I'd like you to start on a new catalogue product: a collaborative palletizing robot cell for small food and packaging plants. They still have someone lifting cartons off the end of the packing line all day, and they have no room for a fenced robot. It should stack on either of two pallets, so that one can be swapped while the other fills. People will walk right up to it. Count on 300 cells a year.

Cartons weigh up to 16 kg and are 280 to 360 mm wide, 375 to 500 long and 250 to 300 high. The packing line hands them over lengthwise, 550 mm above the floor, and at least one must be able to wait behind the one being picked. We want 8 a minute. The pallets are plastic, 1,140 x 1,170 mm and 145 high, and 1.8 m of cartons goes on top. The whole cell, infeed and pallets included, gets a patch of floor 4 m wide and 3.6 m long under a 3.2 m ceiling. Keep it under 500 kg without pallets, because of goods lifts. Customers have single-phase 230 V, 2,400 W at most, and air at 6 bar on a G1/4 thread. It should be IP54. Grippers get swapped, so the tool face is ISO 9409-1-50-4-M6. When someone hits stop or the power fails, the arm mustn't sag and the carton mustn't fall.

We build robot cells in our own fabrication and machine shop. Simple patterns and dies are fine at this volume, but no steel moulds or press tools. Two people put an arm together at a bench, so anything that can be wrong should show up there and not at the customer's.

The designer's answer:

**The far corner of the top layer**

The hardest carton is a small one on the pallet's far corner. With the pallets 5 mm from the base, its middle lies 1,476 mm from the arm's turning axis. The cups must reach 145 + 1,800 = 1,945 mm there, and 395 mm for a low carton in the first layer. The tool points down, and the last link's joint sits 411 mm above the cups.

A gantry fails on the ceiling. Its bridge must clear 1,945 + 300 = 2,245 mm, and a plain ram with 1,550 mm of stroke then stands up to 3.8 m. So it is a six-axis arm.

On a fixed pedestal the best shoulder height is 1,581 mm. The links must then span √(1,324² + 775²) = 1,534 mm, dead straight. That arm also passes the pallet's near edge at about 1,815 mm, through any top-layer carton already there. I put the shoulder on a lift of 430 mm, from 1,458 to 1,888 mm. The longest span, to the first layer, is then √(1,324² + 652²) = 1,476 mm, so links of 820 and 680 mm keep some bend. Going 120 mm lower would shorten it to 1,427 mm, but close the gap between top plate and roof to 15 mm. As it is, 135 mm stays open for an arm. The conveyor stays within reach with the lift up, so the lift need only move between layers, not for every carton.

**Narrow beside the pallets, wide behind them**

A plinth 1,510 mm wide all along would push each pallet out by 377 mm, beyond the arm. So the plinth is a T: 756 mm wide between the pallets, with a 1,510 mm crossbeam behind them.

Without more support, about 310 kg at 0.29 m from the line of the feet gives 880 N m against tipping. A hard stop can put the shoulder gear's peak, 841 N m, on it. Two outriggers, 80 x 100 x 4 tube, therefore run out behind the pallets. They slide into the crossbeam and lock with M8 screws, so the plinth travels without them. In place, they move that line out to 0.71 m, which gives 2,160 N m.

Deck and crossbeam are folded from 4 mm S235, about 78 kg together. In 10 mm plate they would add some 120 kg and break the 500 kg limit.

**Six joints from three sizes**

At the far corner, carton and gripper load the shoulder with 23 kg x 9.81 x 1.46 m = 330 N m. The arm's own mass brings this to an estimated 610 N m. Elbow and wrist see about 260 and 36 N m.

| | Gear, rated / peak | Motor x ratio | Brake x ratio |
|---|---|---|---|
| Base, shoulder | 382 / 841 N m | 6.6 x 160 = 1,056 | 6 x 160 = 960 |
| Elbow | 178 / 459 | 3.9 x 120 = 468 | 3.5 x 120 = 420 |
| Three wrists | 52 / 120 | 1.25 x 160 = 200 | 1 x 160 = 160 |

Motor figures are before gear losses. Strain wave gears with crossed roller bearings leave a hole for cables and keep each joint short; a common planetary gearmotor would be longer and leave no way through. At the far corner, shoulder and elbow work above their rated torque. The shoulder's estimated mean over a cycle is 510 N m, against 586 N m allowed. But it cuts life to (382 / 510)³ = 42% of the catalogue's hours at rated torque and equal speed, so the hours left must be worked out, and a larger gear chosen if they are too few.

Gear, motor, bearing, brake and the motor's encoder disc form a cartridge that can run on the bench, clamped together and with a test board, before it goes into its housing. That answers the two-person assembly.

**Castings, tubes and glue**

Seven housings per arm make 2,100 a year. Each has a side branch and a hollow inside, which would waste most of a billet. They are sand cast in A356 on one core each, with walls of 6, 5 and 4 mm, then hardened and milled. The cap-screw bosses of the larger ones are much thicker than the walls and need chills. Elbow and forearm housings share one pattern on different cores.

The links are 6061 tubes, 115 x 4 and 88 x 3.5 mm, bonded over turned collars in a jig. The larger one sees 841 N m / 37,400 mm³ = 22 MPa at the gear's peak. The collars' spigots slip into sockets in the housings and are held by rings of radial screws under silicone bands.

**The lift inside the cabinet**

A 150 x 150 x 5 mm column runs on two rails with four blocks. The blocks stand 217 mm apart in height, so 841 N m gives 3.9 kN on a pair, against 26.5 kN rated for one.

Column, arm and carton weigh an estimated 1,430 N. A 2.4 N m servo through a 2:1 belt and a 10 mm screw lifts 2.4 x 2 x 2π x 0.85 / 0.010 = 2,560 N. A belt could break, so a second brake sits on the screw itself: 6 x 2π / 0.010 = 3,770 N. Rail seats are milled after welding, because weld distortion would bind the blocks.

**One gripper for every carton**

The smallest carton top is 280 x 375 mm. Six rows of nine cups cover 244 x 358 mm, so every cup lands on every carton when the gripper's long side lies along the carton's. Crosswise, the end cups would overhang a 280 mm carton by 39 mm, so the adapter plate is screwed to the stem with the cup bodies along the infeed, which puts the plate's own longer side across it. At only 0.3 bar on leaky card, 54 x 1,134 mm² x 0.03 N/mm² = 1,840 N, against 157 N of weight. The two cup bodies are a three-chamber 6063 extrusion, which needs one simple die. The ejectors' valves are open without power, and non-return valves keep the vacuum if the air fails.

**Cartons that stop in one place**

The infeed is 1,585 mm long, with rollers at 115 mm pitch, so even a 375 mm carton rests on three. Its guides set from 362 down to 282 mm. A sensor starts a controlled ramp from 314 mm/s in 0.33 s: the carton runs on 52 mm, whether light or heavy.

**Wires inside, air outside**

Power and signals pass from board to board through the hollow joints. The wrist's cable tube has a 10 mm bore, and its three 3 mm wires take 6.6 mm of that, so the 6 mm air tube runs in a conduit outside. Its loops allow half a turn each way at base and tool.

The stop button has the controller ramp everything down. After 0.5 s a safety relay cuts drive power and the brakes close, while vacuum stays on.

**Building and opening it**

Plinth first, then the lift, built as a unit and bolted down. The cabinet of folded 1.5 mm DC01 goes over it, then the top plate and foot. The arm is finished and calibrated on the bench, plugged in and lowered into the foot. Gripper, conveyor and air follow.

For service, the door opens onto the electrics once the pallet beside it is out, the rear shroud slides back to bare the lift, and each joint's board lies under its cap.

**Against the brief**

- Payload 16 kg: held still, within every gear's peak torque, even at full stretch with the tool level (740, 340 and 116 N m). The wrist has almost nothing left for motion there, so the controller keeps out of that pose. Gear life to be worked out, then tested.
- Stack of 1.8 m: met. At the far corner the cups reach 2,181 mm, or 2,036 mm above the pallet. That leaves less than a carton's height to spare, so the far row of the top layer goes down first.
- Either of two pallets: reach met, as both stand 5 mm from the base, and each slides out sideways on its own. Swapping one while the other fills isn't shown: the scanners' fields must allow a person there.
- 8 cartons a minute: to be tested. The base's turn of some 105° takes 0.9 s each way at full speed, but nearby people may call for less. Whether 7.5 s a carton is kept then depends on the speeds set with the scanners.
- Working without a fence: missed. A force sensor sits at the tool, and contact forces must be measured. At 120°/s a carton 1,476 mm out moves at 3.1 m/s, so safety scanners must slow the arm near people, with its speed watched apart from the controller. Where the scanners see past two full pallets, how far out they must look, and what watches the speed have to be worked out. Between top plate and roof, 135 mm stays open for an arm. For anything thicker, the lift creeps over the last stretch and stops on a loss of load, which relies on the controller. A safety-rated stop must take that over.
- Cartons and waiting room: met, with 282 to 362 mm between the guides and two 500 mm cartons waiting. Roller tops are at 552 mm.
- Floor: met, 3,500 x 3,247 mm over shoes and switch knob.
- Ceiling: met in palletizing, about 2,870 mm at the elbow. An arm stretched straight up would pass 3.2 m, so the controller forbids it.
- Mass: to be weighed. I budgeted 410 kg; the pieces add up to about 447 kg, which leaves 53 kg for cables, air tank, battery and scanners.
- 230 V, 2,400 W: to be tested. All supplies flat out would exceed it, so the controller plans moves within the limit.
- IP54: to be tested on the arm, missed on the cabinet. In the floor, a pan welded under the deck closes the opening for the lift's belt, and a rubber seal grips the sensor wires. The hand cover round them is bedded in sealant, and the lift covers get sealant along their front edges. But the rear shroud laps without a gasket so that it slides back, and the cables pass the roof through a brush grommet. What has to be worked out is room for foam in the shroud's seams, and a bellows round the lines from the roof up to the cable duct, which folds from 590 to 160 mm while they still slide in it. Infeed motor, sensors and ejectors must be ordered to IP54 too.
- G1/4 air: met, with that inlet on a 10 bar unit. Its lubricator must go, or the ejectors blow oil out beside food. Tool face: met, four M6 on a 50 mm circle. The sensor is ordered with the standard's rim of 63 mm; one of 67 mm would only take tools that centre in the 31.5 mm bore.
- No sag: met at rest, where every brake holds more than the full-stretch torque. How far a moving arm drops in a power cut before the brakes stop it, and how long leaky card holds without air, are to be tested. No falling carton: met at the stop button, where the vacuum's 1,840 N stays on against 157 N; missed in a power cut, which can stop the air too. A battery must then let the arm set its carton down at once, while a tank feeds the ejectors: some 20 s at 2 x 45 = 90 l/min take 30 l of air, or a 15 l tank falling from 6 to 4 bar. How the battery feeds arm and controller while the lift stands braked, how long setting down really takes, and where both fit have to be worked out. After a stop, a carton mustn't be left hanging.

One casting risk remains: the forearm housing's front wall may freeze late, so the first castings get an X-ray.

The model that follows doesn't have these four yet, and release waits for all of them:

1. Place the scanners, and choose what watches the arm's speed and what stops the lift above the roof.
2. Size battery and tank, and find room for them.
3. Seal the rear shroud and the lines through the roof.
4. Choose an air unit without a lubricator.

design.py (build123d, millimetres) builds the pieces and their assembly, and ends with product, the parts list, where each made piece names the folder of its shop programs. Its other words: bodies: what moves as one, the first standing still; joins: how the copies of a body hold; joints: a tree, each at 0 in the pose drawn; stops: copies that meet at the end of a range; couples: gears, screws, belts and cables; cables: drawn only; order: each copy with the way it comes from, and how far; show: about six seconds of the product at work; yearly: how many are made in a year; spec: the ratings, loads, sizes and flows of such a product; drives: what moves each axis; tools: tool points with their payload; tolerances: datums, sizes and fits that matter, by piece. Part 1 of 5:

FILE: design.py
"""Collaborative palletizing cell: a six-axis arm on a lifting column, with cabinet, plinth, conveyor and two pallets."""

import math
from collections import defaultdict
from itertools import pairwise
from types import SimpleNamespace as Sizes

from build123d import *


# ---------------------------------------------------------------- arm
UPPER_ARM, FOREARM = 820, 680  # axis to axis
BASE_TURN, UPPER_RISE, FOREARM_DROP = -10, 51, 49
FOOT_TOP, FOOT_D = 1363, 178
UPPER_TUBE_D, UPPER_TUBE_WALL = 115, 4
FORE_TUBE_D, FORE_TUBE_WALL = 88, 3.5
TUBE_LAP = 55  # bonded length of a collar in its tube
JOINT_GAP, GASKET_T, GASKET_FREE = 1, 1, 1.2  # flat gaskets are squeezed by a sixth
BAND_GRIP, TUBE_BOND = 1, 0.4  # on the diameter: a band is stretched by so much, and a drawn tube has so much play on its collar
FIT, SPIGOT_FIT, BOND, PRESS = 0.04, 0.1, 0.06, 0.02  # on the diameter: play of a pilot, of a spigot in a housing and of a bonded seat; grip of a bearing
FINS, STEP_BLEND, BRANCH_BLEND = 7, 2.5, 2.2


def joint_size(**sizes):
    """One size of joint. z runs from the joint's gap toward the cap, the branch points to +x, the bulge to -x."""
    j = Sizes(**sizes)
    j.rim = j.front + j.back - j.cap_t - GASKET_T  # the housing's rear face
    j.boss_d, j.boss_l = 2 * j.cap_inset - j.wall - 1, 5 * j.cap_m  # behind it, for the cap's screws
    j.gear_seat = JOINT_GAP + j.gear_m + j.gear_flange
    j.seat = j.gear_seat + j.case_flange
    j.output = j.gear_seat - j.gear_out
    j.gear_end = j.gear_seat + j.gear_depth
    j.input = j.gear_end + j.input_len
    j.input_grip = j.input_screw - 4
    j.stack0 = j.input + 5
    j.stack1 = j.stack0 + j.stack
    j.wall0 = j.stack1 + j.winding + 4
    j.wall1 = j.wall0 + j.case_wall
    j.sleeve = min(j.stator_d + 8, j.case_d - SPIGOT_FIT)  # the motor case's outside
    j.board = j.wall1 + j.brake_flange + j.standoff
    j.brake_end = j.wall1 + j.brake_len
    j.hub_end = j.brake_end + 0.5
    j.disc_top = j.board - 1.5  # the encoders' read heads hang under the board, 0.5 above their discs
    j.shaft_end = j.disc_top - 8
    j.steady = j.shaft_end + 0.5  # the cable tube's bearing
    j.tube_fit = j.tube_d - 2  # its turned ends
    j.radial = (j.output - j.socket) / 2 + 2.5  # the ring of radial screws
    j.neck_d = j.branch_d - 2 * j.band_t
    return j


# With 16 kg at full stretch and the tool held level, weight asks 740, 340 and 116 N m of the three sizes: over the gears' rated torque and under their peak.
# Palletizing, tool down, asks up to 610, 260 and 36 N m; the shoulder's cubic mean over a cycle is 510 of the 586 N m that its size bears. The controller plans
# each move within the peaks. Through their gears the brakes give 960, 420 and 160 N m
BIG_REAR = dict(journal=35, flats=32, bearing_d=47, shaft_bore=24, tube_d=22, tube_wall=3, steady_d=27, case_wall=10, brake_flange_d=100, brake_flange=5, brake_len=22,
                hub_d=46, post_pcd=90, post_m=4, standoff=35, motor_disc=(55, 41), output_disc=34, read_r=(24.3, 13.5), board_d=136, board_hole=18, board_flat=52, plug_h=20, rear="Arm",
                harness=4.3, lead=3.5, lead_hole=9,
                journal_grip=0.01, bearing_class=", clearance C3")  # the warm aluminium shaft widens the bearing's inner ring
LARGE = joint_size(
    name="Large", d=180, wall=6, front=95, back=133, bulge=38, bulge_r=80, bulge_from=34, branch_d=176, branch_bore=152, branch=120, ring=20,
    socket_d=160, socket=27, radial_m=6, radial_n=8, radial_len=16, band_t=1.5, band_w=26, cup_d=124, disc=12, out_len=20,
    cap_t=16, cap_r=6, cap_m=4, cap_inset=11, cap_hollow=6, fin_pitch=10, fin_gap=5, fin_depth=7,
    gear=40, ratio=160, rated=382, peak=841, gear_d=175, gear_flange=14, gear_pcd=158, gear_m=6, gear_len=30, gear_body=140, gear_depth=40, gear_out=30,
    gear_bore=46, gear_shaft=55, out_d=118, out_pcd=88, out_n=12, out_m=6, input_d=64, input_pcd=55, input_m=4, input_len=8, input_screw=35, gear_grams=(5240, 1540, 660),
    case_flange=6, case_d=146, stator_d=115, stack=40, winding=6.5, air_gap_d=87, rotor_bore=72, motor_nm=6.6, motor_grams=(1250, 560),
    brake="Arm", brake_nm=6, brake_d=84, brake_grams=(620, 90), lead_r=50.5, **BIG_REAR)
ELBOW = joint_size(
    name="Elbow", d=152, wall=5, front=82, back=120, bulge=33, bulge_r=67, bulge_from=29, branch_d=142, branch_bore=122, branch=100, ring=17,
    socket_d=128, socket=24, radial_m=5, radial_n=8, radial_len=16, band_t=1.5, band_w=21.5, cup_d=94, disc=9, out_len=16,
    cap_t=14, cap_r=5, cap_m=4, cap_inset=10, cap_hollow=5, fin_pitch=8, fin_gap=4, fin_depth=6,
    gear=32, ratio=120, rated=178, peak=459, gear_d=147, gear_flange=11, gear_pcd=132, gear_m=5, gear_len=25, gear_body=115, gear_depth=32.5, gear_out=25,
    gear_bore=36, gear_shaft=44, out_d=97, out_pcd=72, out_n=12, out_m=5, input_d=54, input_pcd=45, input_m=4, input_len=7, input_screw=25, gear_grams=(3060, 900, 390),
    case_flange=5, case_d=121, stator_d=100, stack=25, winding=6, air_gap_d=75, rotor_bore=62, motor_nm=3.9, motor_grams=(720, 285),
    brake="Elbow", brake_nm=3.5, brake_d=76, brake_grams=(510, 90), lead_r=43, **BIG_REAR)
WRIST = joint_size(
    name="Wrist", d=95, wall=4, front=72, back=86, bulge=20, bulge_r=42, bulge_from=18, branch_d=91, branch_bore=72, branch=67, ring=13,
    socket_d=80, socket=19, radial_m=4, radial_n=6, radial_len=10, band_t=1.5, band_w=17, cup_d=56, disc=7, out_len=12,
    cap_t=10, cap_r=3, cap_m=3, cap_inset=6.5, cap_hollow=4, fin_pitch=4.5, fin_gap=2.5, fin_depth=3,
    gear=20, ratio=160, rated=52, peak=120, gear_d=90, gear_flange=8, gear_pcd=83, gear_m=3, gear_len=16, gear_body=72, gear_depth=25.5, gear_out=19,
    gear_bore=21, gear_shaft=26, out_d=60, out_pcd=46, out_n=8, out_m=4, input_d=36, input_pcd=30, input_m=3, input_len=6, input_screw=20, gear_grams=(850, 260, 120),
    case_flange=3, case_d=77, stator_d=70, stack=18, winding=5, air_gap_d=51, rotor_bore=40, motor_nm=1.25, motor_grams=(272, 112),
    brake="Wrist", brake_nm=1, brake_d=54, brake_grams=(220, 35), lead_r=30,
    journal=20, flats=18, bearing_d=32, shaft_bore=15, tube_d=14, tube_wall=2, steady_d=18, case_wall=9, brake_flange_d=68, brake_flange=4, brake_len=18,
    hub_d=29, post_pcd=60, post_m=3, standoff=30, motor_disc=(45, 30), output_disc=29, read_r=(18.4, 11.2), board_d=84, board_hole=12, board_flat=31, plug_h=17, rear="Wrist",
    harness=3, lead=1.8, lead_hole=5, journal_grip=PRESS, bearing_class="")
GEAR_SCREWS, INPUT_SCREWS, INPUT_THREAD, POSTS = 12, 6, 4.5, 4
NECK_L, SPOT_FACE = 9, 2  # of the forearm housing
BEARING_W, STEADY_W, DISC_T, BOARD_T, PILOT = 7, 4, 2.5, 1.6, 2
HEAT_X, HEAT_W, HEAT_L, HEAT_SCREWS, HEAT_GRIP, PAD_FREE, PAD_FITTED = -37, 15, 50, 38, 25.5, 4, 3.5  # over the big boards' switches
FUSE_W, FUSE_L, FUSE_H, EAR_T = 36, 26, 24, 3.5  # under the forearm's cap
CONDUIT_D, CONDUIT_GAP, CLAMP_W, CLAMP_T, CLAMP_INSET = 21, 12, 20, 1.5, 60

# Collars: the size of joint, the tube, and the outside that shows as (diameter, height)
COLLARS = {
    "Shoulder collar": (LARGE, UPPER_TUBE_D, UPPER_TUBE_WALL, [(176, 0), (176, 6), (168, 16), (136, 32), (126, 36), (126, 44)]),
    "Elbow collar": (ELBOW, UPPER_TUBE_D, UPPER_TUBE_WALL, [(142, 0), (142, 4), (131, 9), (129, 34)]),
    "Forearm collar": (ELBOW, FORE_TUBE_D, FORE_TUBE_WALL, [(142, 0), (142, 3), (108, 14), (104, 30)]),
    "Wrist collar": (WRIST, FORE_TUBE_D, FORE_TUBE_WALL, [(94, 0), (94, 42)]),
}
COLLAR_H = {name: collar[3][-1][1] for name, collar in COLLARS.items()}
UPPER_TUBE_L = UPPER_ARM - LARGE.branch - ELBOW.branch - COLLAR_H["Shoulder collar"] - COLLAR_H["Elbow collar"]
FORE_TUBE_L = FOREARM - ELBOW.branch - WRIST.branch - COLLAR_H["Forearm collar"] - COLLAR_H["Wrist collar"]

# ---------------------------------------------------------------- tool
TOOL_FLANGE_H, SENSOR_D, SENSOR_H, SENSOR_PCD, SENSOR_PILOT, SENSOR_DOWEL = 29, 78, 18, 44, 30, 4
ISO_PCD, ISO_PILOT, ISO_D, ISO_DOWEL = 50, 31.5, 63, 6  # ISO 9409-1-50-4-M6
STEM_D, STEM_L, STEM_FLANGE, STEM_BORE, STEM_PCD = 36, 186, 12, 14, 25
ADAPTER_X, ADAPTER_Y, ADAPTER_T, BOSS_D, BOSS_H, STEM_SOCKET = 190, 170, 10, 60, 6, 4
BODY_W, BODY_H, BODY_L, BODY_X = 122, 46, 356, 63
BODY_WALL, BODY_FLANK, BODY_FLOOR, CUP_PAD, SCREW_BOSS = 2.5, 4, 8, 15, 10  # inside the extrusion
COVER_T, COVER_SCREW_Z, PLATE_R = 8, 24, 8
CUP_PITCH, CUP_ROWS, CUPS_IN_ROW, CUP_D, CUP_H = 40, 3, 9, 38, 48
G18_D, G18_PITCH, G14_D, G14_PITCH = 9.73, 0.907, 13.16, 1.337  # G1/8 and G1/4 pipe threads
BODY_SCREW_Y, EJECTOR_Y, EJECTOR_L, EJECTOR_H = 65, 130, 70, 12
O_RING, O_CORD, O_GROOVE, EJECTOR_PORT = 14, 1.5, 1.15, -12  # under each ejector, and where its air goes in

# ---------------------------------------------------------------- plinth
DECK, DECK_T, SKIRT_Z, DECK_W, DECK_FRONT = 188, 4, 5, 756, 820
BEAM_FRONT, BEAM_REAR, BEAM_L = -620, -900, 1510
OUTRIGGER_X, OUTRIGGER_W, OUTRIGGER_H, OUTRIGGER_TOP, OUTRIGGER_TIP, OUTRIGGER_L = -750, 80, 100, 176, 1690, 1270
OUTRIGGER_WALL, OUTRIGGER_BOLTS, GUIDE_Y, PAD_T = 4, (520, 680), 450, DECK - DECK_T - OUTRIGGER_TOP
SHOE_T, SHOE_GAP, SHOE_SCREWS, HEEL_W, HEEL_H, HEEL_WALL = 5, 5, (25, 60), 40, 62, 3
FOOT_PLATE, FOOT_PLATE_T, NUT_BAR_T = 60, 20, 10
SPINDLE_M, SPINDLE_L, SPINDLE_PAD_H = 24, 180, 17  # the levelling feet stand free up to the deck, and take the arm's side loads in bending
SPINDLE_Z = (SPINDLE_PAD_H, SPINDLE_PAD_H + SPINDLE_L)
FRONT_FEET, REAR_FEET = [(775, y) for y in (-245, 245)], [(-670, y) for y in (-340, 340)]
ANCHOR_X, ANCHOR_Y, ANCHOR_W, ANCHOR_T = (-225, 205), 120, 60, 15
PALLET_SENSOR, SENSOR_RECESS, SENSOR_PAD, SENSOR_PAD_T, WIRE_HOLE_D = (450, 120), 3, 40, 8, 25  # x, z
HAND_HOLE, HAND_LAP, HAND_COVER_T = (160, 120), 20, 2  # in the cabinet's floor, to reach the pallet sensors
PAN_FRONT, PAN_Y, PAN_Z = 110, 80, 135  # under the lift's belt, deep enough to slip a new one over the pulleys
FENCE_X, FENCE_Y, FENCE_W, FENCE_H, FENCE_REAR, FENCE_BOLTS, TUBE_WALL = -350, 255, 40, 30, -610, (-390, -530), 2

# ---------------------------------------------------------------- lift
STROKE, OVERTRAVEL, LEAD = 430, 4, 10
BASE_T, BASE_REAR, BASE_FRONT, BASE_W, BASE_HOLE = 15, -250, 240, 290, 54
BASE_TOP = DECK + BASE_T
COLUMN, COLUMN_WALL, COLUMN_R, COLUMN_FROM, COLUMN_TO, END_PLATE_T = 150, 5, 10, 330, 1240, 15  # the top plate stays 135 over the roof, and 122 with the buffers squeezed: room for an arm
BUFFER_D, BUFFER_H, BUFFER_STUD, BUFFER_X, TOP_BUFFER_Y = 20, 20, 18, 78, 110
LANDING_D, LANDING_H, LANDING_STUD, LANDING_X, LANDING_Y = 40, 30, 23, 82, 30  # the two lower buffers take the drive's peak within 9
CARRIAGE_T, CARRIAGE_W, CARRIAGE_FROM, CARRIAGE_TO = 15, 270, BASE_TOP + LANDING_H + OVERTRAVEL, 518
RAIL_Y, RAIL_W, RAIL_H, RAIL_FROM, RAIL_L, RAIL_PITCH, BLOCK_H, BLOCK_W, BLOCK_L, BLOCK_HOLES, BLOCK_Z = 105, 23, 22, 208, 760, 60, 40, 48, 84, 35, (265, 482)
RAIL_SEAT, RAIL_SEAT_W, BLOCK_SEAT_W = 2, 25, 50  # milled after welding
RAIL_X = COLUMN / 2 + CARRIAGE_T - RAIL_SEAT + BLOCK_H
RAIL_SCREWS = [RAIL_FROM + 20 + k * RAIL_PITCH for k in range(13)]
MAST_T, MAST_W, MAST_TOP, MAST_FOOT_T, MAST_RIB_T, MAST_RIB_H = 15, 272, CARRIAGE_TO + STROKE + OVERTRAVEL + BUFFER_H, 20, 6, 60
MAST_BOLTS = [(x, side * y) for x, y in ((160, 100), (205, 75)) for side in (-1, 1)]
SPINE_D, SPINE_W, SPINE_WALL, MAST_HEAD_T, MAST_HEAD_SCREWS = 80, 100, 4, 10, (-125, -85, 85, 125)
LIFT_RANGE, LIMIT_Y, LIMIT_Z = [-OVERTRAVEL, STROKE + OVERTRAVEL], 66, (CARRIAGE_FROM - 3, CARRIAGE_TO + STROKE + 3)  # the switches trip between stroke and buffers
SUPPORT_HOLES, SUPPORT_FLANGE, SUPPORT_PILOT, SUPPORT_H, SUPPORT_SINK = 50, 22, 57, 54, 6.5  # FK20
SCREW_BRAKE_D, SCREW_BRAKE_H, SCREW_BRAKE_PCD, SCREW_HUB_D, CARRIER_SEAT = 84, 22, 74, 34, 12
SCREW_D, SCREW_FROM, SCREW_L, NUT_D, NUT_PCD, NUT_ANGLES = 25, BASE_TOP + SUPPORT_H + SCREW_BRAKE_H + 1, 580, 40, 51, (0, 45, 135, 180, 225, 315)
SERVO_X, SERVO_PCD, SERVO_PILOT, SERVO_SHAFT = -164, 90, 70, 40
SERVO_PLATE_T, HATCH_X, HATCH_W, SERVO_SCREWS, BELT_SET = 5, (-195, -50), 100, (64, 132), 10  # the servo's plate slides by BELT_SET
BELT_PITCH, BELT_W, SMALL_TEETH, LARGE_TEETH = 5, 15, 24, 48  # HTD 5M
PULLEY_W, SHAFT_ENDS, END_WASHER_T = BELT_W + 4, BASE_TOP + SERVO_PLATE_T - SERVO_SHAFT, 3
LIFT_BELT_Z = SHAFT_ENDS + PULLEY_W / 2
KEYS = {17: (5, 3, 16), 19: (6, 3.5, 16), 20: (6, 3.5, 20)}  # DIN 6885 A; by the shaft's diameter: width, depth in the shaft, length
TOP_PLATE_T, TOP_PLATE_HALF, TOP_PLATE_REAR, FOOT_PCD, FOOT_DOWEL, FOOT_FLOOR, FOOT_BORE, FOOT_HOLE = 25, 100, -150, 112, 8, 15, 40, 16
TOP_PLATE_Z = COLUMN_TO + END_PLATE_T
FOOT_Z = TOP_PLATE_Z + TOP_PLATE_T
MILLED_POSITION, JIG_POSITION = 0.02, 0.055  # tolerance zones of the holes for the foot's dowels
DUCT_W, DUCT_H, DUCT_WALL, DUCT_FROM, DUCT_TO, DUCT_SCREWS = 130, 40, 3, -290, -90, [(x, y) for x in (-138, -104) for y in (-45, 45)]
LOOP_X, LOOP_Y, GROMMET_D, DUCT_HOLE, CONDUIT_X = -255, 6, 40, 32, -190  # where harness and air tube slide through the roof, and where the tube leaves the duct
HANGER_X, HANGER_Z, HANGER_T, CLIP_T, HARNESS_D, AIR_D, WIPER_T = -123, 900, 3, 1.2, 10, 6, 2  # where the loop's fixed end is clipped
CLIPS = {"Harness clip": (HARNESS_D, -1), "Air clip": (AIR_D, 1)}  # diameter, side

# ---------------------------------------------------------------- cabinet
SHEET, CABINET_W, CABINET_REAR, CABINET_FRONT, ROOF, SLOPE_FROM, CORNER = 1.5, 340, -315, 801.5, 1120, 523, 24
SLOPE_END = ROOF - (CABINET_FRONT - SLOPE_FROM)  # the screen's slope is 45 degrees
SEAMS, SEAM_GAP = (-60, 90), 0.4
DOOR_X, DOOR_Z, DOOR_MARGIN, DOOR_LAP, DOOR_GAP = (215, 752), (218, 1090), 28, 28, 2
FOAM_T = 3  # squeezed by a third in the gap behind door and panel
DOOR_LOCKS, DOOR_HINGES = [(698, 300), (698, 775)], (340, 960)
LUG_X, LUG_W, LUG_T, LUG_REACH, LUG_PLAY = 330, 40, 2, 14, 1.5  # keeps the shut door on its hinges
PANEL_W, PANEL_Z, PANEL_SCREW_Z, PANEL_SCREW_Y = 290, (191, 836), 770, 100
HOLE_22 = 22.3  # standard cut-out for 22 mm panel parts
ISOLATOR_Z, FRONT_VENT_Z, SIDE_VENT, VENT, VENT_HOLE, VENT_SCREWS = 662, 310, (315, 1005), 140, 110, 124
BEZEL_W, BEZEL_L, BEZEL_T, BEZEL_AT = 330, 282, 6, 228  # its middle, measured down the slope
SCREEN_W, SCREEN_L, SCREEN_AT, SCREEN_STUDS = 272, 186, -22, (220, 200)
BUTTON_AT, BUTTON_PITCH, BUTTONS = 106, 52, ("Stop button", "Push button", "Push button", "Push button", "Key switch")  # stop, reset, start, pause, brake release
BEACONS = [(460, -125), (460, 125)]
GLANDS, REGULATOR_Z = [(y, z) for y in (-112, 112) for z in (370, 445)], 605
ANGLE_LEG, ANGLE_T, ANGLE_X, ANGLE_BOLTS = 20, 3, (-280, 765), (-150, 252, 740)
SHROUD_RAIL_T, SHROUD_SCREW_Y, TONGUE_W, TONGUE_L, TONGUE_LAP = 10, 100, 40, 700, 15
BACKPLATE_X, BACKPLATE_Z, BACKPLATE_Y, BACKPLATE_T = (265, 725), (235, 865), 148, 2
DIN_Z, DIN_X, DIN_SCREWS = 540, (285, 685), (295, 675)  # 35 mm rail, EN 60715
# Units on the backplate: x, z, width, height, depth
UNITS = {"Controller": (385, 760, 210, 150, 70), "Lift drive": (540, 760, 60, 170, 160), "Brake shunt": (625, 750, 60, 150, 50), "Conveyor drive": (688, 740, 45, 130, 100),
         "Arm supply": (415, 345, 280, 127, 61), "Control supply": (630, 365, 97, 160, 38)}
# Units on the rail: x, width, height, depth
RAIL_UNITS = {"Breaker": ([325], 36, 82, 68), "Safety relay": ([380], 45, 100, 110), "Arm breaker": ([418], 18, 82, 68), "Contactor": ([455, 515], 45, 78, 90), "Terminal row": ([605], 90, 55, 42)}

# ---------------------------------------------------------------- conveyor
CONVEYOR_X, CONVEYOR_W, FRAME_W, FRAME_TOP, FRAME_H, FRAME_T, FRAME_LIP = (-2395, -810), 470, 50, 535, 80, 2.5, 35
ROLLERS, ROLLER_PITCH, ROLLER_D, ROLLER_L, AXLE_D = 14, 115, 50, 356, 16
ROLLER_X = [CONVEYOR_X[0] + 45 + k * ROLLER_PITCH for k in range(ROLLERS)]
ROLLER_Z, GROOVE_Y, CORD_D = FRAME_TOP - AXLE_D / 2 - 0.1, (-160, -142), 5
LEG, LEG_X, LEG_Z, LEG_FOOT_M = 60, (-2173, -950), (95, 490), 16
LEG_Y = CONVEYOR_W / 2 - FRAME_T - LEG / 2
BRACE, CROSS_WALL, BRACKET_T, RIVET_HEAD = 40, 3, 3, 0.6
BRACE_Z = (DECK - RIVET_HEAD - BRACE / 2, 465)
GUIDE_H, GUIDE_T, GUIDE_POST, GUIDE_SCREWS = 76, 2, 20, [x + 35 for x in ROLLER_X[2::3]]
GUIDE_FACE, GUIDE_SET, GUIDE_SCREW_Y = ROLLER_L / 2 + 3, 40, 198  # each guide slides in by GUIDE_SET, for cartons from 280 to 360 wide
GEAR_MOTOR, GEAR_MOTOR_HOLES, MOTOR_PLATE_T = (-2292, 386), 72, 6
FLANGE_HOLES, FLANGE_EAR, FLANGE_SET_Z = 48, 6.5, 14.5  # oval flange bearing KFL001
NIP_X, NIP_SCREW_Z, NIP_FOOT = [x + ROLLER_PITCH / 2 for x in ROLLER_X[:-1]], -12, 8  # finger guards inside the roller belts
GUARD_X, GUARD_Z, GUARD_DEPTH, GUARD_POSTS = (-2388, -2208), (322, 562), 60, [(-2235, 470), (-2365, 345)]

# ---------------------------------------------------------------- what the cell works on
PALLET_X, PALLET_Y, PALLET_H, PALLET_AT = 1140, 1170, 145, (43, 968)
CARTON, HELD_CARTON = (375, 280, 265), (500, 355, 295)

PITCH = {3: 0.5, 4: 0.7, 5: 0.8, 6: 1, 8: 1.25, 10: 1.5, 12: 1.75, 16: 2, 24: 3}
CLEAR = {3: 3.4, 4: 4.5, 5: 5.5, 6: 6.6, 8: 9, 10: 11, 12: 13.5}
CAP_HEAD = {3: (5.5, 2.5), 4: (7, 3), 5: (8.5, 4), 6: (10, 5), 8: (13, 6), 10: (16, 8), 12: (18, 10)}  # diameter, key
HEAD_SINK = 0.3  # of a countersunk head below a round face
X, Y, Z = Vector(1, 0, 0), Vector(0, 1, 0), Vector(0, 0, 1)
CUT, KEEP = Mode.SUBTRACT, Mode.INTERSECT


# ================================================================ features
holes = []  # the drilled and tapped holes of the piece that is being built


def with_holes(make, *sizes):
    """A piece, and the list of its drilled and tapped holes."""
    holes.clear()
    return make(*sizes), list(holes)


def at(point, out=Z, x=None):
    """A place at a point, with its z along out."""
    return Plane(point, x_dir=x, z_dir=out).location


def circle_of(pcd, count, z, out=Z, start=0):
    return [Rot(0, 0, start + 360 * k / count) * at((pcd / 2, 0, z), out) for k in range(count)]


def corners(a, b=None):
    return [(x * a / 2, y * (b or a) / 2) for x in (-1, 1) for y in (-1, 1)]


def block(x0, x1, y0, y1, z0, z1, mode=Mode.ADD, r=0):
    """A box between six faces, with upright edges of radius r."""
    with BuildSketch(Plane.XY.offset(z0)) as plan:
        with Locations(((x0 + x1) / 2, (y0 + y1) / 2)):
            RectangleRounded(x1 - x0, y1 - y0, r) if r else Rectangle(x1 - x0, y1 - y0)
    extrude(plan.sketch, z1 - z0, mode=mode)


def rod(d, z0, z1, mode=Mode.ADD, place=Location()):
    with Locations(place * Pos(0, 0, (z0 + z1) / 2)):
        Cylinder(d / 2, abs(z1 - z0), mode=mode)


def hexagon(flats, z0, z1, mode=Mode.ADD):
    with BuildSketch(Plane.XY.offset(z0)) as plan:
        RegularPolygon(flats / 2, 6, major_radius=False)
    extrude(plan.sketch, z1 - z0, mode=mode)


def nearest(sketch, point):
    return sketch.vertices().sort_by_distance(point)[0]


def turned(points, mode=Mode.ADD, place=Location()):
    """Revolves an outline of (diameter, z) or (diameter, z, chamfer) about z."""
    with BuildSketch(Plane(place * Plane.XZ.location)) as section:
        Polygon(*[(p[0] / 2, p[1]) for p in points], align=None)
        for d, z, size in (p for p in points if len(p) > 2):
            chamfer(nearest(section, (d / 2, z)), size)
    revolve(section.sketch, Axis(place.position, Plane(place).z_dir), mode=mode)


def ring(outer, inner, z0, z1, edge=0):
    turned([(d, z, edge) if edge else (d, z) for d, z in ((inner, z0), (outer, z0), (outer, z1), (inner, z1))])


def bent(path, t, r, plane, length):
    """Bent sheet: path is one of its faces, the metal lies to the left of it, and r is the inside radius."""
    near = [Vector(*p) for p in path]
    normals = [Z.cross(b - a).normalized() for a, b in pairwise(near)]
    far = [p + (m + n) * (t / (1 + m.dot(n))) for p, m, n in zip(near, normals[:1] + normals, normals + normals[-1:])]
    with BuildSketch(plane) as section:
        Polygon(*near, *reversed(far), align=None)
        for k, (m, n) in enumerate(pairwise(normals), 1):
            inside, outside = (far[k], near[k]) if m.cross(n).Z > 0 else (near[k], far[k])
            fillet(nearest(section, inside), r)
            fillet(nearest(section, outside), r + t)
    extrude(section.sketch, length, dir=plane.z_dir)


def prism(points, plane, length, mode=Mode.ADD, r=0):
    with BuildSketch(plane) as outline:
        Polygon(*points, align=None)
        if r:
            fillet(outline.vertices(), r)
    extrude(outline.sketch, length, dir=plane.z_dir, mode=mode)


def window(place, w, h, depth, r=2):
    """A cut-out with round corners, from the face at place inward."""
    with BuildSketch(Plane(place)) as outline:
        RectangleRounded(w, h, r)
    extrude(outline.sketch, -depth, mode=CUT)


def pierced(places, d, depth):
    """Plain holes, from the face at each place inward."""
    with Locations(*places):
        Cylinder(d / 2, depth, align=(Align.CENTER, Align.CENTER, Align.MAX), mode=CUT)


def slotted(places, d, travel, depth, turn=0):
    """Slots along each place's x, or turned from it."""
    with BuildSketch(*map(Plane, places)) as slots:
        SlotCenterToCenter(travel, d, rotation=turn)
    extrude(slots.sketch, -depth, mode=CUT)


def drilled(places, m, depth, counterbore=0, countersunk=False, d=None, **more):
    """Clearance holes for screws of size m, or holes of diameter d, which may be blind, flat at the bottom or reamed."""
    hole = dict(d=d or CLEAR[m], depth=depth, **more)
    pierced(places, hole["d"], depth)
    if counterbore:
        hole["counterbore"] = (CAP_HEAD[m][0] + 0.5, counterbore)
        pierced(places, *hole["counterbore"])
    if countersunk:
        hole["countersink"] = top = round(2.24 * m + 2 * HEAD_SINK, 2)
        with Locations(*[place * Pos(0, 0, 0.5) for place in places]):
            Cone(m / 4, top / 2 + 0.5, top / 2 + 0.5 - m / 4, align=(Align.CENTER, Align.CENTER, Align.MAX), mode=CUT)
    holes.extend(dict(hole, place=place) for place in places)


def tapped(places, m, depth, through=False, pitch=None):
    """Threads of that depth. A blind one is drilled two and a half pitches deeper."""
    pitch = pitch or PITCH[m]
    hole = dict(d=round((m - pitch) * 20) / 20, depth=depth if through else depth + 2.5 * pitch, tap=m, tap_depth=depth, pitch=pitch, through=through)
    pierced(places, m, depth)
    if not through:
        pierced(places, hole["d"], hole["depth"])
    holes.extend(dict(hole, place=place) for place in places)


def box_tube(w, h, wall, length, r=None):
    """Hollow section along z from 0, w along x."""
    r = r or 2 * wall
    block(-w / 2, w / 2, -h / 2, h / 2, 0, length, r=r)
    block(wall - w / 2, w / 2 - wall, wall - h / 2, h / 2 - wall, 0, length, CUT, r - wall)


# ================================================================ arm
def egg(j, inset=0, z=0):
    """Outline of a housing's rear part and of its cap."""
    big, small = j.d / 2 + 0.5 - inset, j.bulge_r - inset
    c = (small - big) / j.bulge
    s = math.sqrt(1 - c * c)
    a, b = Vector(big * c, big * s), Vector(small * c - j.bulge, small * s)
    with BuildSketch(Plane.XY.offset(z)) as outline:
        with BuildLine():
            ThreePointArc((a.X, -a.Y), (big, 0), a)
            Line(a, b)
            ThreePointArc(b, (-j.bulge - small, 0), (b.X, -b.Y))
            Line((b.X, -b.Y), (a.X, -a.Y))
        make_face()
    return outline.sketch


def cap_screws(j):
    front, rear = j.d / 2 - j.cap_inset, j.bulge_r - j.cap_inset
    return [p for side in (-1, 1) for p in (Vector(front, 0).rotate(Axis.Z, 18 * side), Vector(-rear, 0).rotate(Axis.Z, 62 * side) - X * j.bulge)]


def branch_of(j):
    """The socket at the end of a housing's branch: its z points outward."""
    return at((j.branch, 0, j.front), X, Z)


def radial_places(j, d):
    return [Rot(0, 0, (k + 0.5) * 360 / j.radial_n) * at((d / 2, 0, j.radial), X) for k in range(j.radial_n)]


def housing_skin(j, stock=0):
    """Round in front, egg-shaped behind a sloping step, and the branch."""
    with BuildPart() as skin:
        extrude(egg(j, 0, -stock), j.rim + 2 * stock)
        with BuildSketch(Plane.YZ) as section:
            r = j.d / 2
            Polygon((0, -stock), (r, -stock), (r, j.bulge_from), (r + 50, j.bulge_from + 8), (r + 50, j.rim + stock), (0, j.rim + stock), align=None)
            fillet(nearest(section, (r, j.bulge_from)), STEP_BLEND)
        revolve(section.sketch, Axis.Z, mode=KEEP)
        rod(j.branch_d, -j.branch, stock - JOINT_GAP, place=branch_of(j))
        fillet(skin.edges(Select.NEW), BRANCH_BLEND)
    return skin.part


def housing_room(j, stock=0, front_wall=0):
    """What the core leaves hollow."""
    with BuildPart() as rear:
        extrude(egg(j, j.wall, j.seat + j.ring), j.rim + stock - j.seat - j.ring)
        fillet(rear.edges().group_by(Axis.Z)[0], 3)
    with BuildPart() as front:
        rod(j.d - 3 * j.wall if front_wall else j.case_d - 5, front_wall or -stock, j.rim - 6 * j.cap_m)
        if front_wall:
            fillet(front.edges().sort_by(Axis.Z)[0], 5)
    with BuildPart() as room:
        rod(j.branch_bore, -j.branch, stock, place=branch_of(j))
        rod(j.d - 2, -1, j.seat + j.ring, CUT, Rot(0, 0, 180))
        add([front.part, rear.part])
        for p in cap_screws(j):  # bosses for the cap's screws
            rod(j.boss_d, j.rim - j.boss_l, j.rim + stock, CUT, Pos(p))
    return room.part


def socket(j, place, clear):
    """Bore for an output flange or a collar, its ring of countersunk screws, and the recess for the band that covers them."""
    mouth = -JOINT_GAP
    turned([(0, 1), (j.socket_d + 1, 1), (j.socket_d + 1, mouth), (j.socket_d, mouth - 0.5), (j.socket_d, -j.socket), (0, -j.socket)], CUT, place)
    turned([(j.neck_d, 1), (clear, 1), (clear, -j.band_w), (j.neck_d, -j.band_w)], CUT, place)
    drilled([place * p for p in radial_places(j, j.neck_d)], j.radial_m, (j.neck_d - j.socket_d) / 2 + 1, countersunk=True)


def make_housing(j):
    with BuildPart() as housing:
        add(housing_skin(j))
        add(housing_room(j), mode=CUT)
        skirt = j.gear_d + 0.4
        turned([(0, 0), (skirt + 1, 0), (skirt, 0.5), (skirt, j.seat), (j.case_d + 1, j.seat), (j.case_d, j.seat + 0.5), (j.case_d, j.seat + j.ring), (0, j.seat + j.ring)], CUT)
        tapped(circle_of(j.gear_pcd, GEAR_SCREWS, j.seat, -Z, 15), j.gear_m, j.gear_len - j.gear_flange - j.case_flange + 1.5)
        socket(j, branch_of(j), j.branch_d + 1)
        tapped([Pos(p.X, p.Y, j.rim) for p in cap_screws(j)], j.cap_m, 2.5 * j.cap_m)
    return housing.part


FRONT_WALL = ELBOW.disc - ELBOW.output + SPOT_FACE


def make_forearm_housing():
    """The elbow's pattern on a core that leaves a front wall, which is screwed to the output of the elbow's gear."""
    j, face = ELBOW, -ELBOW.output
    with BuildPart() as housing:
        add(housing_skin(j))
        add(housing_room(j, 0, FRONT_WALL), mode=CUT)
        turned([(0, 0), (j.d + 1, 0), (j.d + 1, NECK_L), (j.branch_d, NECK_L), (j.branch_d, JOINT_GAP), (j.gear_body + 2, JOINT_GAP), (j.gear_body + 2, face - PILOT),
                (j.out_d + FIT, face - PILOT, 0.5), (j.out_d + FIT, face), (j.tube_fit + BOND, face, 0.3), (j.tube_fit + BOND, FRONT_WALL), (0, FRONT_WALL)], CUT)
        drilled(circle_of(j.out_pcd, j.out_n, face, -Z), j.out_m, FRONT_WALL - face)
        drilled(circle_of(j.out_pcd, j.out_n, FRONT_WALL), 0, SPOT_FACE, d=16, flat=True)
        socket(j, branch_of(j), j.branch_d + 1)
        tapped([Pos(p.X, p.Y, j.rim) for p in cap_screws(j)], j.cap_m, 2.5 * j.cap_m)
    return housing.part


def fin_grooves(j):
    return [j.fin_gap / 2 + k * j.fin_pitch for k in range(FINS)]


def cap_hollow(j):
    return egg(j, j.cap_inset + j.cap_m + 2)


def under_cap(j):
    """On the cap's inside, over the board's switches; its z points to the board."""
    return at((HEAT_X, 0, j.rim + GASKET_T + j.cap_hollow), -Z, X)


HEAT_HOLES = [Pos(0, side * HEAT_SCREWS / 2, 0) for side in (-1, 1)]


def make_cap(j):
    with BuildPart() as cap:
        extrude(egg(j), j.cap_t)
        fillet(cap.edges().group_by(Axis.Z)[-1], j.cap_r)
        extrude(cap_hollow(j), j.cap_hollow, mode=CUT)
        for x in fin_grooves(j):
            block(x - j.fin_gap / 2, x + j.fin_gap / 2, -j.d, j.d, j.cap_t - j.fin_depth, j.cap_t, CUT)
        drilled([Pos(p.X, p.Y, j.cap_t) for p in cap_screws(j)], j.cap_m, j.cap_t, counterbore=j.cap_m + 1)
        if j is not WRIST:
            tapped([Pos(0, 0, -j.rim - GASKET_T) * under_cap(j) * p for p in HEAT_HOLES], 3, 5.5)
    return cap.part


def heat_block_h(j):
    return under_cap(j).position.Z - j.board - BOARD_T - PAD_FITTED


def make_heat_block(j):
    """It leads the 15 W of the switches from their soft pad into the finned cap, on heat paste"""
    height = heat_block_h(j)
    with BuildPart() as bar:
        block(-HEAT_W / 2, HEAT_W / 2, -HEAT_L / 2, HEAT_L / 2, 0, height)
        drilled([p * Rot(180, 0, 0) for p in HEAT_HOLES], 3, HEAT_GRIP)
        drilled([p * Pos(0, 0, height) for p in HEAT_HOLES], 0, height - HEAT_GRIP, d=CAP_HEAD[3][0] + 0.5, flat=True)
    return bar.part


def make_fuse_block():
    with BuildPart() as holder:
        block(-FUSE_W / 2, FUSE_W / 2, -FUSE_L / 2, FUSE_L / 2, 0, FUSE_H, r=2)
        block(-5, 5, -HEAT_L / 2, HEAT_L / 2, 0, EAR_T)
        pierced([p * Pos(0, 0, EAR_T) for p in HEAT_HOLES], CLEAR[3], EAR_T)
    return holder.part


def make_cap_gasket(j):
    with BuildPart() as gasket:
        extrude(egg(j, 0.3), GASKET_FREE)
        extrude(egg(j, j.cap_inset + j.cap_m + 1), GASKET_FREE, mode=CUT)
        pierced([Pos(p.X, p.Y, GASKET_FREE) for p in cap_screws(j)], CLEAR[j.cap_m], GASKET_FREE)
    return gasket.part


def make_band(j):
    """At its free size; stretched over the radial screws and the joint's gap, it lies flush."""
    with BuildPart() as band:
        ring(j.branch_d - BAND_GRIP, j.neck_d - BAND_GRIP, -j.band_w, -0.2)
    return band.part


def spigot_threads(j):
    tapped(radial_places(j, j.socket_d - SPIGOT_FIT), j.radial_m, j.radial_len + HEAD_SINK - (j.neck_d - j.socket_d) / 2 + 1.5 * PITCH[j.radial_m])


def make_output_flange(j):
    floor, face, d, bore = j.output - j.disc, j.output + PILOT, j.socket_d - SPIGOT_FIT, j.tube_fit + BOND
    with BuildPart() as flange:
        turned([(bore, j.output, 0.3), (j.out_d + FIT, j.output), (j.out_d + FIT, face, 0.3), (d, face, 0.5), (d, -j.socket, 0.8), (j.cup_d, -j.socket, 0.5), (j.cup_d, floor), (bore, floor, 0.5)])
        drilled(circle_of(j.out_pcd, j.out_n, floor, -Z), j.out_m, j.disc)
        spigot_threads(j)
    return flange.part


def make_cable_tube(j):
    """It brings the output's angle to the board. One end is bonded in the output flange, the other runs in a bearing; each stops on a shoulder."""
    bore, start, end = j.tube_d - 2 * j.tube_wall, j.output - j.disc, j.disc_top
    with BuildPart() as tube:
        turned([(bore, start, 0.4), (j.tube_fit, start, 0.3), (j.tube_fit, j.output), (j.tube_d, j.output), (j.tube_d, j.steady), (j.tube_fit, j.steady), (j.tube_fit, end, 0.3), (bore, end, 0.4)])
    return tube.part


def make_motor_case(j):
    pilot, sleeve, seat = j.case_d - SPIGOT_FIT, j.sleeve, j.stator_d + BOND
    waist = [(pilot, j.gear_end + 5, 0.8), (sleeve, j.gear_end + 5)] if sleeve < pilot else []
    with BuildPart() as case:
        turned([(j.gear_body + FIT, j.gear_seat, 0.5), (j.gear_d, j.gear_seat, 0.3), (j.gear_d, j.seat, 0.3), (pilot, j.seat), *waist, (sleeve, j.wall1, 1),
                (j.bearing_d + 0.02, j.wall1, 0.5), (j.bearing_d + 0.02, j.wall0), (j.stator_d - 4, j.wall0), (j.stator_d - 4, j.stack1), (seat, j.stack1),
                (seat, j.gear_end + 1, 0.5), (j.gear_body + FIT, j.gear_end + 1)])
        drilled(circle_of(j.gear_pcd, GEAR_SCREWS, j.gear_seat, -Z, 15), j.gear_m, j.case_flange)
        tapped(circle_of(j.post_pcd, POSTS, j.wall1, Z, 45), j.post_m, j.case_wall, through=True)
        drilled([Pos(-j.lead_r, 0, j.wall1)], 0, j.case_wall, d=j.lead_hole)  # the motor's leads leave along the axis, so the case slides into its housing with them
    return case.part


def make_rotor_shaft(j):
    collar, seat, hub_end, journal = j.rotor_bore + 5, j.rotor_bore - BOND, j.stack1 + 1, j.journal + j.journal_grip
    start, end = j.input - PILOT, j.shaft_end
    with BuildPart() as shaft:
        turned([(j.shaft_bore, j.input, 0.3), (j.input_d + FIT, j.input), (j.input_d + FIT, start, 0.3), (collar, start, 0.3), (collar, j.stack0 - 1), (seat, j.stack0 - 1),
                (seat, hub_end, 0.5), (j.journal + 2, hub_end), (j.journal + 2, j.wall0), (journal, j.wall0), (journal, j.wall0 + BEARING_W + 0.5),
                (j.journal - FIT, j.wall0 + BEARING_W + 1), (j.journal - FIT, end, 0.5), (j.shaft_bore, end, 0.3)])
        drilled(circle_of(j.input_pcd, INPUT_SCREWS, j.input, -Z), j.input_m, j.input_grip)
        drilled(circle_of(j.input_pcd, INPUT_SCREWS, hub_end), 0, hub_end - j.input - j.input_grip, d=CAP_HEAD[j.input_m][0] + 0.5, flat=True)
        for side in (-1, 1):  # two flats drive the brake's hub
            block(*sorted((side * j.flats / 2, side * j.journal)), -j.journal, j.journal, j.wall1, end, CUT)
    return shaft.part


def hub_screw(j, d):
    return at((d / 2, 0, (j.hub_end - j.shaft_end) / 2), X)

def make_encoder_hub(j):
    """It sits on the shaft's end, z = 0, and keeps the brake's hub on. It carries the motor's disc and the cable tube's bearing, and comes off with one set screw."""
    (outer, inner), seat, skirt = j.motor_disc, j.steady_d - PRESS, j.journal + 13
    start, floor, top = (z - j.shaft_end for z in (j.hub_end + 0.1, j.disc_top - DISC_T, j.steady + STEADY_W))
    with BuildPart() as hub:
        turned([(j.journal, start, 0.5), (skirt, start, 0.5), (skirt, 0), (outer + 4, 0, 0.3), (outer + 4, floor + 1.5, 0.3), (outer + BOND, floor + 1.5, 0.3),
                (outer + BOND, floor), (inner + 2, floor), (inner + 2, top), (seat, top, 0.3), (seat, 0), (j.journal, 0)])
        tapped([hub_screw(j, skirt)], 3, (skirt - j.journal) / 2 + 0.5, through=True)
    return hub.part


def make_board(j):
    with BuildPart() as board:
        ring(j.board_d, j.board_hole, 0, BOARD_T)
        block(j.board_flat, j.board_d, -j.board_d, j.board_d, 0, BOARD_T, CUT)  # way for the harness
        pierced(circle_of(j.post_pcd, POSTS, BOARD_T, Z, 45), j.post_m + 0.3, BOARD_T)
    return board.part


def make_collar(name):
    j, tube_d, tube_wall, outside = COLLARS[name]
    spigot, lap, top = j.socket_d - SPIGOT_FIT, tube_d - 2 * tube_wall - TUBE_BOND, COLLAR_H[name]
    bore = tube_d - 2 * tube_wall - 8
    inside = [(bore, top - 4), (j.cup_d, -2)] if j.cup_d > bore else [(bore, 6), (j.cup_d, -2)]
    with BuildPart() as collar:
        turned([(j.cup_d, -j.socket, 0.5), (spigot, -j.socket, 0.8), (spigot, 0), *outside[:-1], (*outside[-1], 1.5), (lap, top), (lap, top + TUBE_LAP, 1), (bore, top + TUBE_LAP, 0.5), *inside])
        spigot_threads(j)
    return collar.part


def make_upper_arm_tube():
    return make_ring(UPPER_TUBE_D, UPPER_TUBE_D - 2 * UPPER_TUBE_WALL, UPPER_TUBE_L)


def make_forearm_tube():
    return make_ring(FORE_TUBE_D, FORE_TUBE_D - 2 * FORE_TUBE_WALL, FORE_TUBE_L)


FOOT_H = FOOT_TOP - FOOT_Z
FOOT_CABLE_Z = FOOT_FLOOR + 9 - FOOT_H
CONNECTOR = at((0, -FOOT_D / 2, FOOT_CABLE_Z + 3), -Y, X)
PLUG_X, PLUG_L, PLUG_W = -31, 28, 32  # the arm's plug on the foot's floor
PLUG_SCREWS = [Pos(PLUG_X, side * (PLUG_W / 2 + 6), FOOT_FLOOR - FOOT_H) for side in (-1, 1)]
foot_dowels = lambda z: circle_of(FOOT_PCD, 2, z, Z, 90)  # through foot, top plate and column head
CONNECTOR_SCREWS = [Rot(0, 0, a) * CONNECTOR for a in (-16, 16)]


def make_foot():
    j, bore = LARGE, LARGE.socket_d - 8
    with BuildPart() as foot:
        turned([(FOOT_BORE, -FOOT_H), (FOOT_D, -FOOT_H, 1), (FOOT_D, -JOINT_GAP), (bore, -JOINT_GAP), (bore, FOOT_FLOOR - FOOT_H), (FOOT_BORE, FOOT_FLOOR - FOOT_H)])
        socket(j, Location(), FOOT_D + 1)
        drilled(circle_of(FOOT_PCD, 8, FOOT_FLOOR - FOOT_H, Z, 22.5), 10, FOOT_FLOOR)
        drilled(foot_dowels(FOOT_FLOOR - FOOT_H), 0, FOOT_FLOOR, d=FOOT_DOWEL + 0.03, reamed=True)
        tapped(PLUG_SCREWS, 4, FOOT_FLOOR, through=True)
        drilled([at((-FOOT_D / 2, 0, FOOT_CABLE_Z), -X)], 0, 15, d=FOOT_HOLE)
        drilled([CONNECTOR], 0, 15, d=14)
        tapped(CONNECTOR_SCREWS, 4, 8)
    return foot.part


def make_foot_seal():
    """A slit rubber plug round the harness"""
    with BuildPart() as seal:
        ring(FOOT_HOLE + 1, HARNESS_D, -10, 0)  # squeezed by 0.5 all round
    return seal.part


def make_foot_plug():
    """Socket and plug, mated."""
    with BuildPart() as plug:
        block(-PLUG_L / 2, PLUG_L / 2, -PLUG_W / 2, PLUG_W / 2, 0, 18, r=2)
        block(-5, 5, -PLUG_W / 2 - 11, PLUG_W / 2 + 11, 0, EAR_T)
        pierced([Pos(0, p.position.Y, EAR_T) for p in PLUG_SCREWS], CLEAR[4], EAR_T)
    return plug.part


def conduit_reach(d):
    """From the axis of a tube to that of the conduit on it."""
    return (d + CONDUIT_D) / 2 + CONDUIT_GAP


def make_conduit_clamp(d):
    """A band round the tube, drawn shut at its lock, with a holder toward +y."""
    holder = Pos(0, conduit_reach(d))
    with BuildPart() as clamp:
        rod(d + 2 * CLAMP_T, -CLAMP_W / 2, CLAMP_W / 2)
        block(-9, 9, 0, conduit_reach(d), -CLAMP_W / 2, CLAMP_W / 2)
        block(-8, 8, -d / 2 - 9, 0, -CLAMP_W / 4, CLAMP_W / 4, r=3)
        rod(CONDUIT_D + 8, -CLAMP_W / 2, CLAMP_W / 2, place=holder)
        rod(CONDUIT_D, -CLAMP_W / 2, CLAMP_W / 2, CUT, holder)
        rod(d, -CLAMP_W / 2, CLAMP_W / 2, CUT)
    return clamp.part


def make_conduit_gland():
    with BuildPart() as gland:
        turned([(14, -10), (20, -10, 0.5), (20, 0), (27, 0), (27, 26, 1.5), (CONDUIT_D, 26), (CONDUIT_D, 6), (14, 6)])
    return gland.part


def make_tool_flange():
    j, face, pilot = WRIST, -TOOL_FLANGE_H, SENSOR_PILOT + FIT
    with BuildPart() as flange:
        turned([(STEM_BORE, -JOINT_GAP), (j.branch_d, -JOINT_GAP), (j.branch_d, -j.socket - 2), (j.branch_d - 7, face), (pilot, face, 0.5), (pilot, face + PILOT + 0.5), (STEM_BORE, face + PILOT + 0.5, 0.5)])
        socket(j, Location(), j.branch_d + 1)
        drilled(circle_of(SENSOR_PCD, 4, -j.socket), 5, TOOL_FLANGE_H - j.socket, counterbore=5.5)
        drilled(circle_of(SENSOR_PCD, 1, -j.socket, Z, 45), 0, TOOL_FLANGE_H - j.socket, d=SENSOR_DOWEL + 0.03, reamed=True)
    return flange.part


# ---------------------------------------------------------------- bought parts of a joint, in the joint's own frame
def make_gear_housing(j):
    top = j.output + PILOT + 1
    with BuildPart() as gear:
        turned([(j.out_d + 0.9, top), (j.gear_body, top, 0.8), (j.gear_body, j.gear_seat - j.gear_flange), (j.gear_d, j.gear_seat - j.gear_flange), (j.gear_d, j.gear_seat),
                (j.gear_body, j.gear_seat), (j.gear_body, j.gear_end, 0.8), (j.gear_shaft + 0.9, j.gear_end), (j.gear_shaft + 0.9, j.gear_seat - 2), (j.out_d + 0.9, j.gear_seat - 2)])
        pierced(circle_of(j.gear_pcd, GEAR_SCREWS, j.gear_seat, Z, 15), CLEAR[j.gear_m], j.gear_flange)
    return gear.part


def make_gear_output(j):
    with BuildPart() as output:
        ring(j.out_d, j.gear_shaft + 0.9, j.output, j.gear_seat - 2.3, 0.5)
        tapped(circle_of(j.out_pcd, j.out_n, j.output, -Z), j.out_m, 1.5 * j.out_m, through=True)
    return output.part


def make_wave_generator(j):
    with BuildPart() as shaft:
        turned([(j.gear_bore, j.output + 1), (j.gear_shaft, j.output + 1), (j.gear_shaft, j.gear_end + 0.4), (j.input_d, j.gear_end + 0.4), (j.input_d, j.input, 0.3), (j.gear_bore, j.input)])
        tapped(circle_of(j.input_pcd, INPUT_SCREWS, j.input), j.input_m, INPUT_THREAD, through=True)
    return shaft.part


def make_stator(j):
    coil, low, high = j.stator_d - 5.6, j.stack0 - j.winding, j.stack1 + j.winding
    with BuildPart() as stator:
        turned([(j.air_gap_d + 2, low, 1.5), (coil, low, 1.5), (coil, j.stack0), (j.stator_d, j.stack0), (j.stator_d, j.stack1), (coil, j.stack1), (coil, high, 1.5),
                (j.air_gap_d + 2, high, 1.5), (j.air_gap_d + 2, j.stack1), (j.air_gap_d, j.stack1), (j.air_gap_d, j.stack0), (j.air_gap_d + 2, j.stack0)])
    return stator.part


def make_ring(outer, inner, height):
    with BuildPart() as part:
        ring(outer, inner, 0, height)
    return part.part


def make_bearing_ring(bore, d, width, outer):
    play, seat = (0.02, d) if outer else (0, bore)
    race, rib, low, high = (bore + d) / 2 + 2 * play, (d - bore) / 6, 0.3 * width - play, 0.7 * width + play
    with BuildPart() as part:
        turned([(seat, 0, 0.3), (race, 0), (race, low), (race + rib, low), (race + rib, high), (race, high), (race, width), (seat, width, 0.3)])
    return part.part


def make_output_ring(j):
    """A coded disc on a collar, which holds the inner ring of the tube's bearing against its shoulder."""
    bore, height = j.tube_fit - 2 * PRESS, j.disc_top - j.steady - STEADY_W
    with BuildPart() as disc:
        turned([(bore, 0, 0.3), (j.tube_fit + 2.5, 0), (j.tube_fit + 2.5, height - DISC_T), (j.output_disc, height - DISC_T), (j.output_disc, height), (bore, height)])
    return disc.part


def make_brake_body(j):
    with BuildPart() as brake:
        turned([(j.hub_d + 0.6, 0.7), (j.journal + 4, 0.7), (j.journal + 4, 0), (j.brake_flange_d, 0), (j.brake_flange_d, j.brake_flange), (j.brake_d, j.brake_flange), (j.brake_d, j.brake_len, 1), (j.hub_d + 0.6, j.brake_len)])
        pierced(circle_of(j.post_pcd, POSTS, j.brake_len, Z, 45), 3 * j.post_m + 1, j.brake_len - j.brake_flange)
        pierced(circle_of(j.post_pcd, POSTS, j.brake_flange, Z, 45), CLEAR[j.post_m], j.brake_flange)
        pierced([Pos(-j.lead_r - 1, 0, j.brake_flange)], j.lead_hole + 2, j.brake_flange)  # way for the motor's leads
        block(-j.brake_flange_d, -j.lead_r - 1, -j.lead_hole / 2 - 1, j.lead_hole / 2 + 1, 0, j.brake_flange, CUT)
    return brake.part


def make_brake_hub(j):
    """Its bore has two flats. Its nose holds the bearing's inner ring against the shaft's shoulder."""
    nose, top = BEARING_W - j.case_wall, j.hub_end - j.wall1
    with BuildPart() as hub:
        turned([(j.journal + 1, nose), (j.journal + 3, nose), (j.journal + 3, 1), (j.hub_d, 1), (j.hub_d, top), (j.journal, top), (j.journal, nose + 1.5), (j.journal + 1, nose + 1)])
        for side in (-1, 1):
            block(*sorted((side * (j.flats + FIT) / 2, side * (j.journal / 2 + 0.5))), -j.journal / 4, j.journal / 4, 1, top)
    return hub.part


def make_force_sensor():
    with BuildPart() as sensor:
        turned([(STEM_BORE, PILOT), (SENSOR_PILOT, PILOT, 0.5), (SENSOR_PILOT, 0), (SENSOR_D, 0, 1), (SENSOR_D, 6 - SENSOR_H, 1), (ISO_D, 6 - SENSOR_H), (ISO_D, -SENSOR_H, 0.5), (ISO_PILOT, -SENSOR_H, 0.5), (ISO_PILOT, 4 - SENSOR_H), (STEM_BORE, 4 - SENSOR_H)])
        tapped(circle_of(SENSOR_PCD, 4, 0), 5, 9, through=True)
        tapped(circle_of(ISO_PCD, 4, -SENSOR_H, -Z, 45), 6, 10, through=True)
        pierced([at((ISO_PCD / 2, 0, -SENSOR_H), -Z)], ISO_DOWEL, 6)
        pierced(circle_of(SENSOR_PCD, 1, 0, Z, 45), SENSOR_DOWEL, 5)
    return sensor.part


def make_foot_connector():
    with BuildPart() as connector:
        block(-36, 36, -FOOT_D / 2 - 14, -FOOT_D / 2 + 10, CONNECTOR.position.Z - 22, CONNECTOR.position.Z + 22, r=6)
        rod(FOOT_D, -FOOT_H, 0, CUT)
        pierced([p * Pos(0, 0, 25) for p in CONNECTOR_SCREWS], 8, 20)
        pierced([p * Pos(0, 0, 5) for p in CONNECTOR_SCREWS], CLEAR[4], 6)
        pierced([CONNECTOR * Pos(0, 0, 8)], 14, 9)
    return connector.part


# ================================================================ gripper
STEM_PORT = at((0, STEM_D / 2, 22 - STEM_L), Y)


def make_stem():
    with BuildPart() as stem:
        turned([(STEM_BORE, 3, 0.5), (ISO_PILOT - FIT, 3, 0.5), (ISO_PILOT - FIT, 0), (ISO_D, 0, 0.5), (ISO_D, -STEM_FLANGE, 2), (STEM_D, -STEM_FLANGE), (STEM_D, -STEM_L, 0.5), (STEM_BORE, -STEM_L, 0.5)])
        drilled(circle_of(ISO_PCD, 4, 0, Z, 45), 6, STEM_FLANGE)
        drilled([Pos(ISO_PCD / 2, 0, 0)], 0, STEM_FLANGE, d=ISO_DOWEL + 0.03, reamed=True)
        tapped(circle_of(STEM_PCD, 4, -STEM_L, -Z, 45), 5, 12)
        drilled([STEM_PORT], 0, STEM_D / 2 - 2, d=8)  # stopped with sealant round the cable
    return stem.part


BODY_SCREWS = [(x, y) for x in (-CUP_PITCH / 2, CUP_PITCH / 2) for y in (-BODY_SCREW_Y, BODY_SCREW_Y)]


def make_adapter_plate():
    top = ADAPTER_T + BOSS_H
    with BuildPart() as plate:
        block(-ADAPTER_X / 2, ADAPTER_X / 2, -ADAPTER_Y / 2, ADAPTER_Y / 2, 0, ADAPTER_T, r=PLATE_R)
        rod(BOSS_D, ADAPTER_T, top)
        rod(STEM_D + 0.2, top - STEM_SOCKET, top, CUT)
        drilled(circle_of(STEM_PCD, 4, 0, -Z, 45), 5, top - STEM_SOCKET, counterbore=5.5)
        drilled([Pos(side * BODY_X + x, y, ADAPTER_T) for side in (-1, 1) for x, y in BODY_SCREWS], 5, ADAPTER_T, counterbore=5.5)
    return plate.part


CUP_PLACES = [((row - 1) * CUP_PITCH, (k - (CUPS_IN_ROW - 1) / 2) * CUP_PITCH) for row in range(CUP_ROWS) for k in range(CUPS_IN_ROW)]
COVER_SCREWS = [(x, COVER_SCREW_Z) for x in (-CUP_PITCH / 2, CUP_PITCH / 2)]
EJECTOR_SCREWS = [(-CUP_PITCH / 2, EJECTOR_Y - 22), (CUP_PITCH / 2, EJECTOR_Y + 22)]


def vacuum_section():
    """Three chambers with a pad for a row of cups in each, two webs with bosses for the screws, and a groove along each flank."""
    webs, standing = (-CUP_PITCH / 2, CUP_PITCH / 2), (Align.CENTER, Align.MIN)
    with BuildSketch() as chambers:
        with Locations((0, BODY_H / 2)):
            Rectangle(BODY_W - 2 * BODY_FLANK, BODY_H - 2 * BODY_WALL)
        with Locations(*[(x, 0) for x in webs]):
            Rectangle(BODY_WALL, BODY_H, align=standing, mode=CUT)
        with Locations(*[(x, COVER_SCREW_Z - SCREW_BOSS / 2) for x in webs]):
            Rectangle(SCREW_BOSS, BODY_H, align=standing, mode=CUT)
        with Locations(*[(x, 0) for x in (-CUP_PITCH, 0, CUP_PITCH)]):
            Rectangle(CUP_PAD, BODY_FLOOR, align=standing, mode=CUT)
        fillet(chambers.vertices(), 1)
    with BuildSketch() as section:
        RectangleRounded(BODY_W, BODY_H, 3, align=standing)
        add(chambers.sketch, mode=CUT)
        with Locations(*[(side * BODY_W / 2, BODY_H / 2 - 3) for side in (-1, 1)]):
            RectangleRounded(4, 8, 1, mode=CUT)
    return section.sketch


def make_vacuum_body():
    with BuildPart() as body:
        extrude(Plane.XZ * vacuum_section(), BODY_L / 2, both=True)
        tapped([at((x, y, 0), -Z) for x, y in CUP_PLACES], G18_D, BODY_FLOOR, through=True, pitch=G18_PITCH)
        tapped([Pos(x, y, BODY_H) for x, y in BODY_SCREWS], 5, 10)
        tapped([Pos(x, y, BODY_H) for x, y in EJECTOR_SCREWS], 4, 9)
        tapped([at((x, side * BODY_L / 2, z), Y * side) for side in (-1, 1) for x, z in COVER_SCREWS], 5, 11)
        drilled([Pos(0, EJECTOR_Y, BODY_H)], 0, BODY_WALL, d=10)
    return body.part


CHANNEL, CHANNEL_DEPTH, CHANNEL_R = (-50, 50, BODY_FLOOR - 1, BODY_FLOOR + 7), 4, 3.5  # joins the three chambers


def cover_outline():
    with BuildSketch() as outline:
        with Locations((0, BODY_H / 2)):
            RectangleRounded(BODY_W + 2, BODY_H + 2, 5)
    return outline.sketch
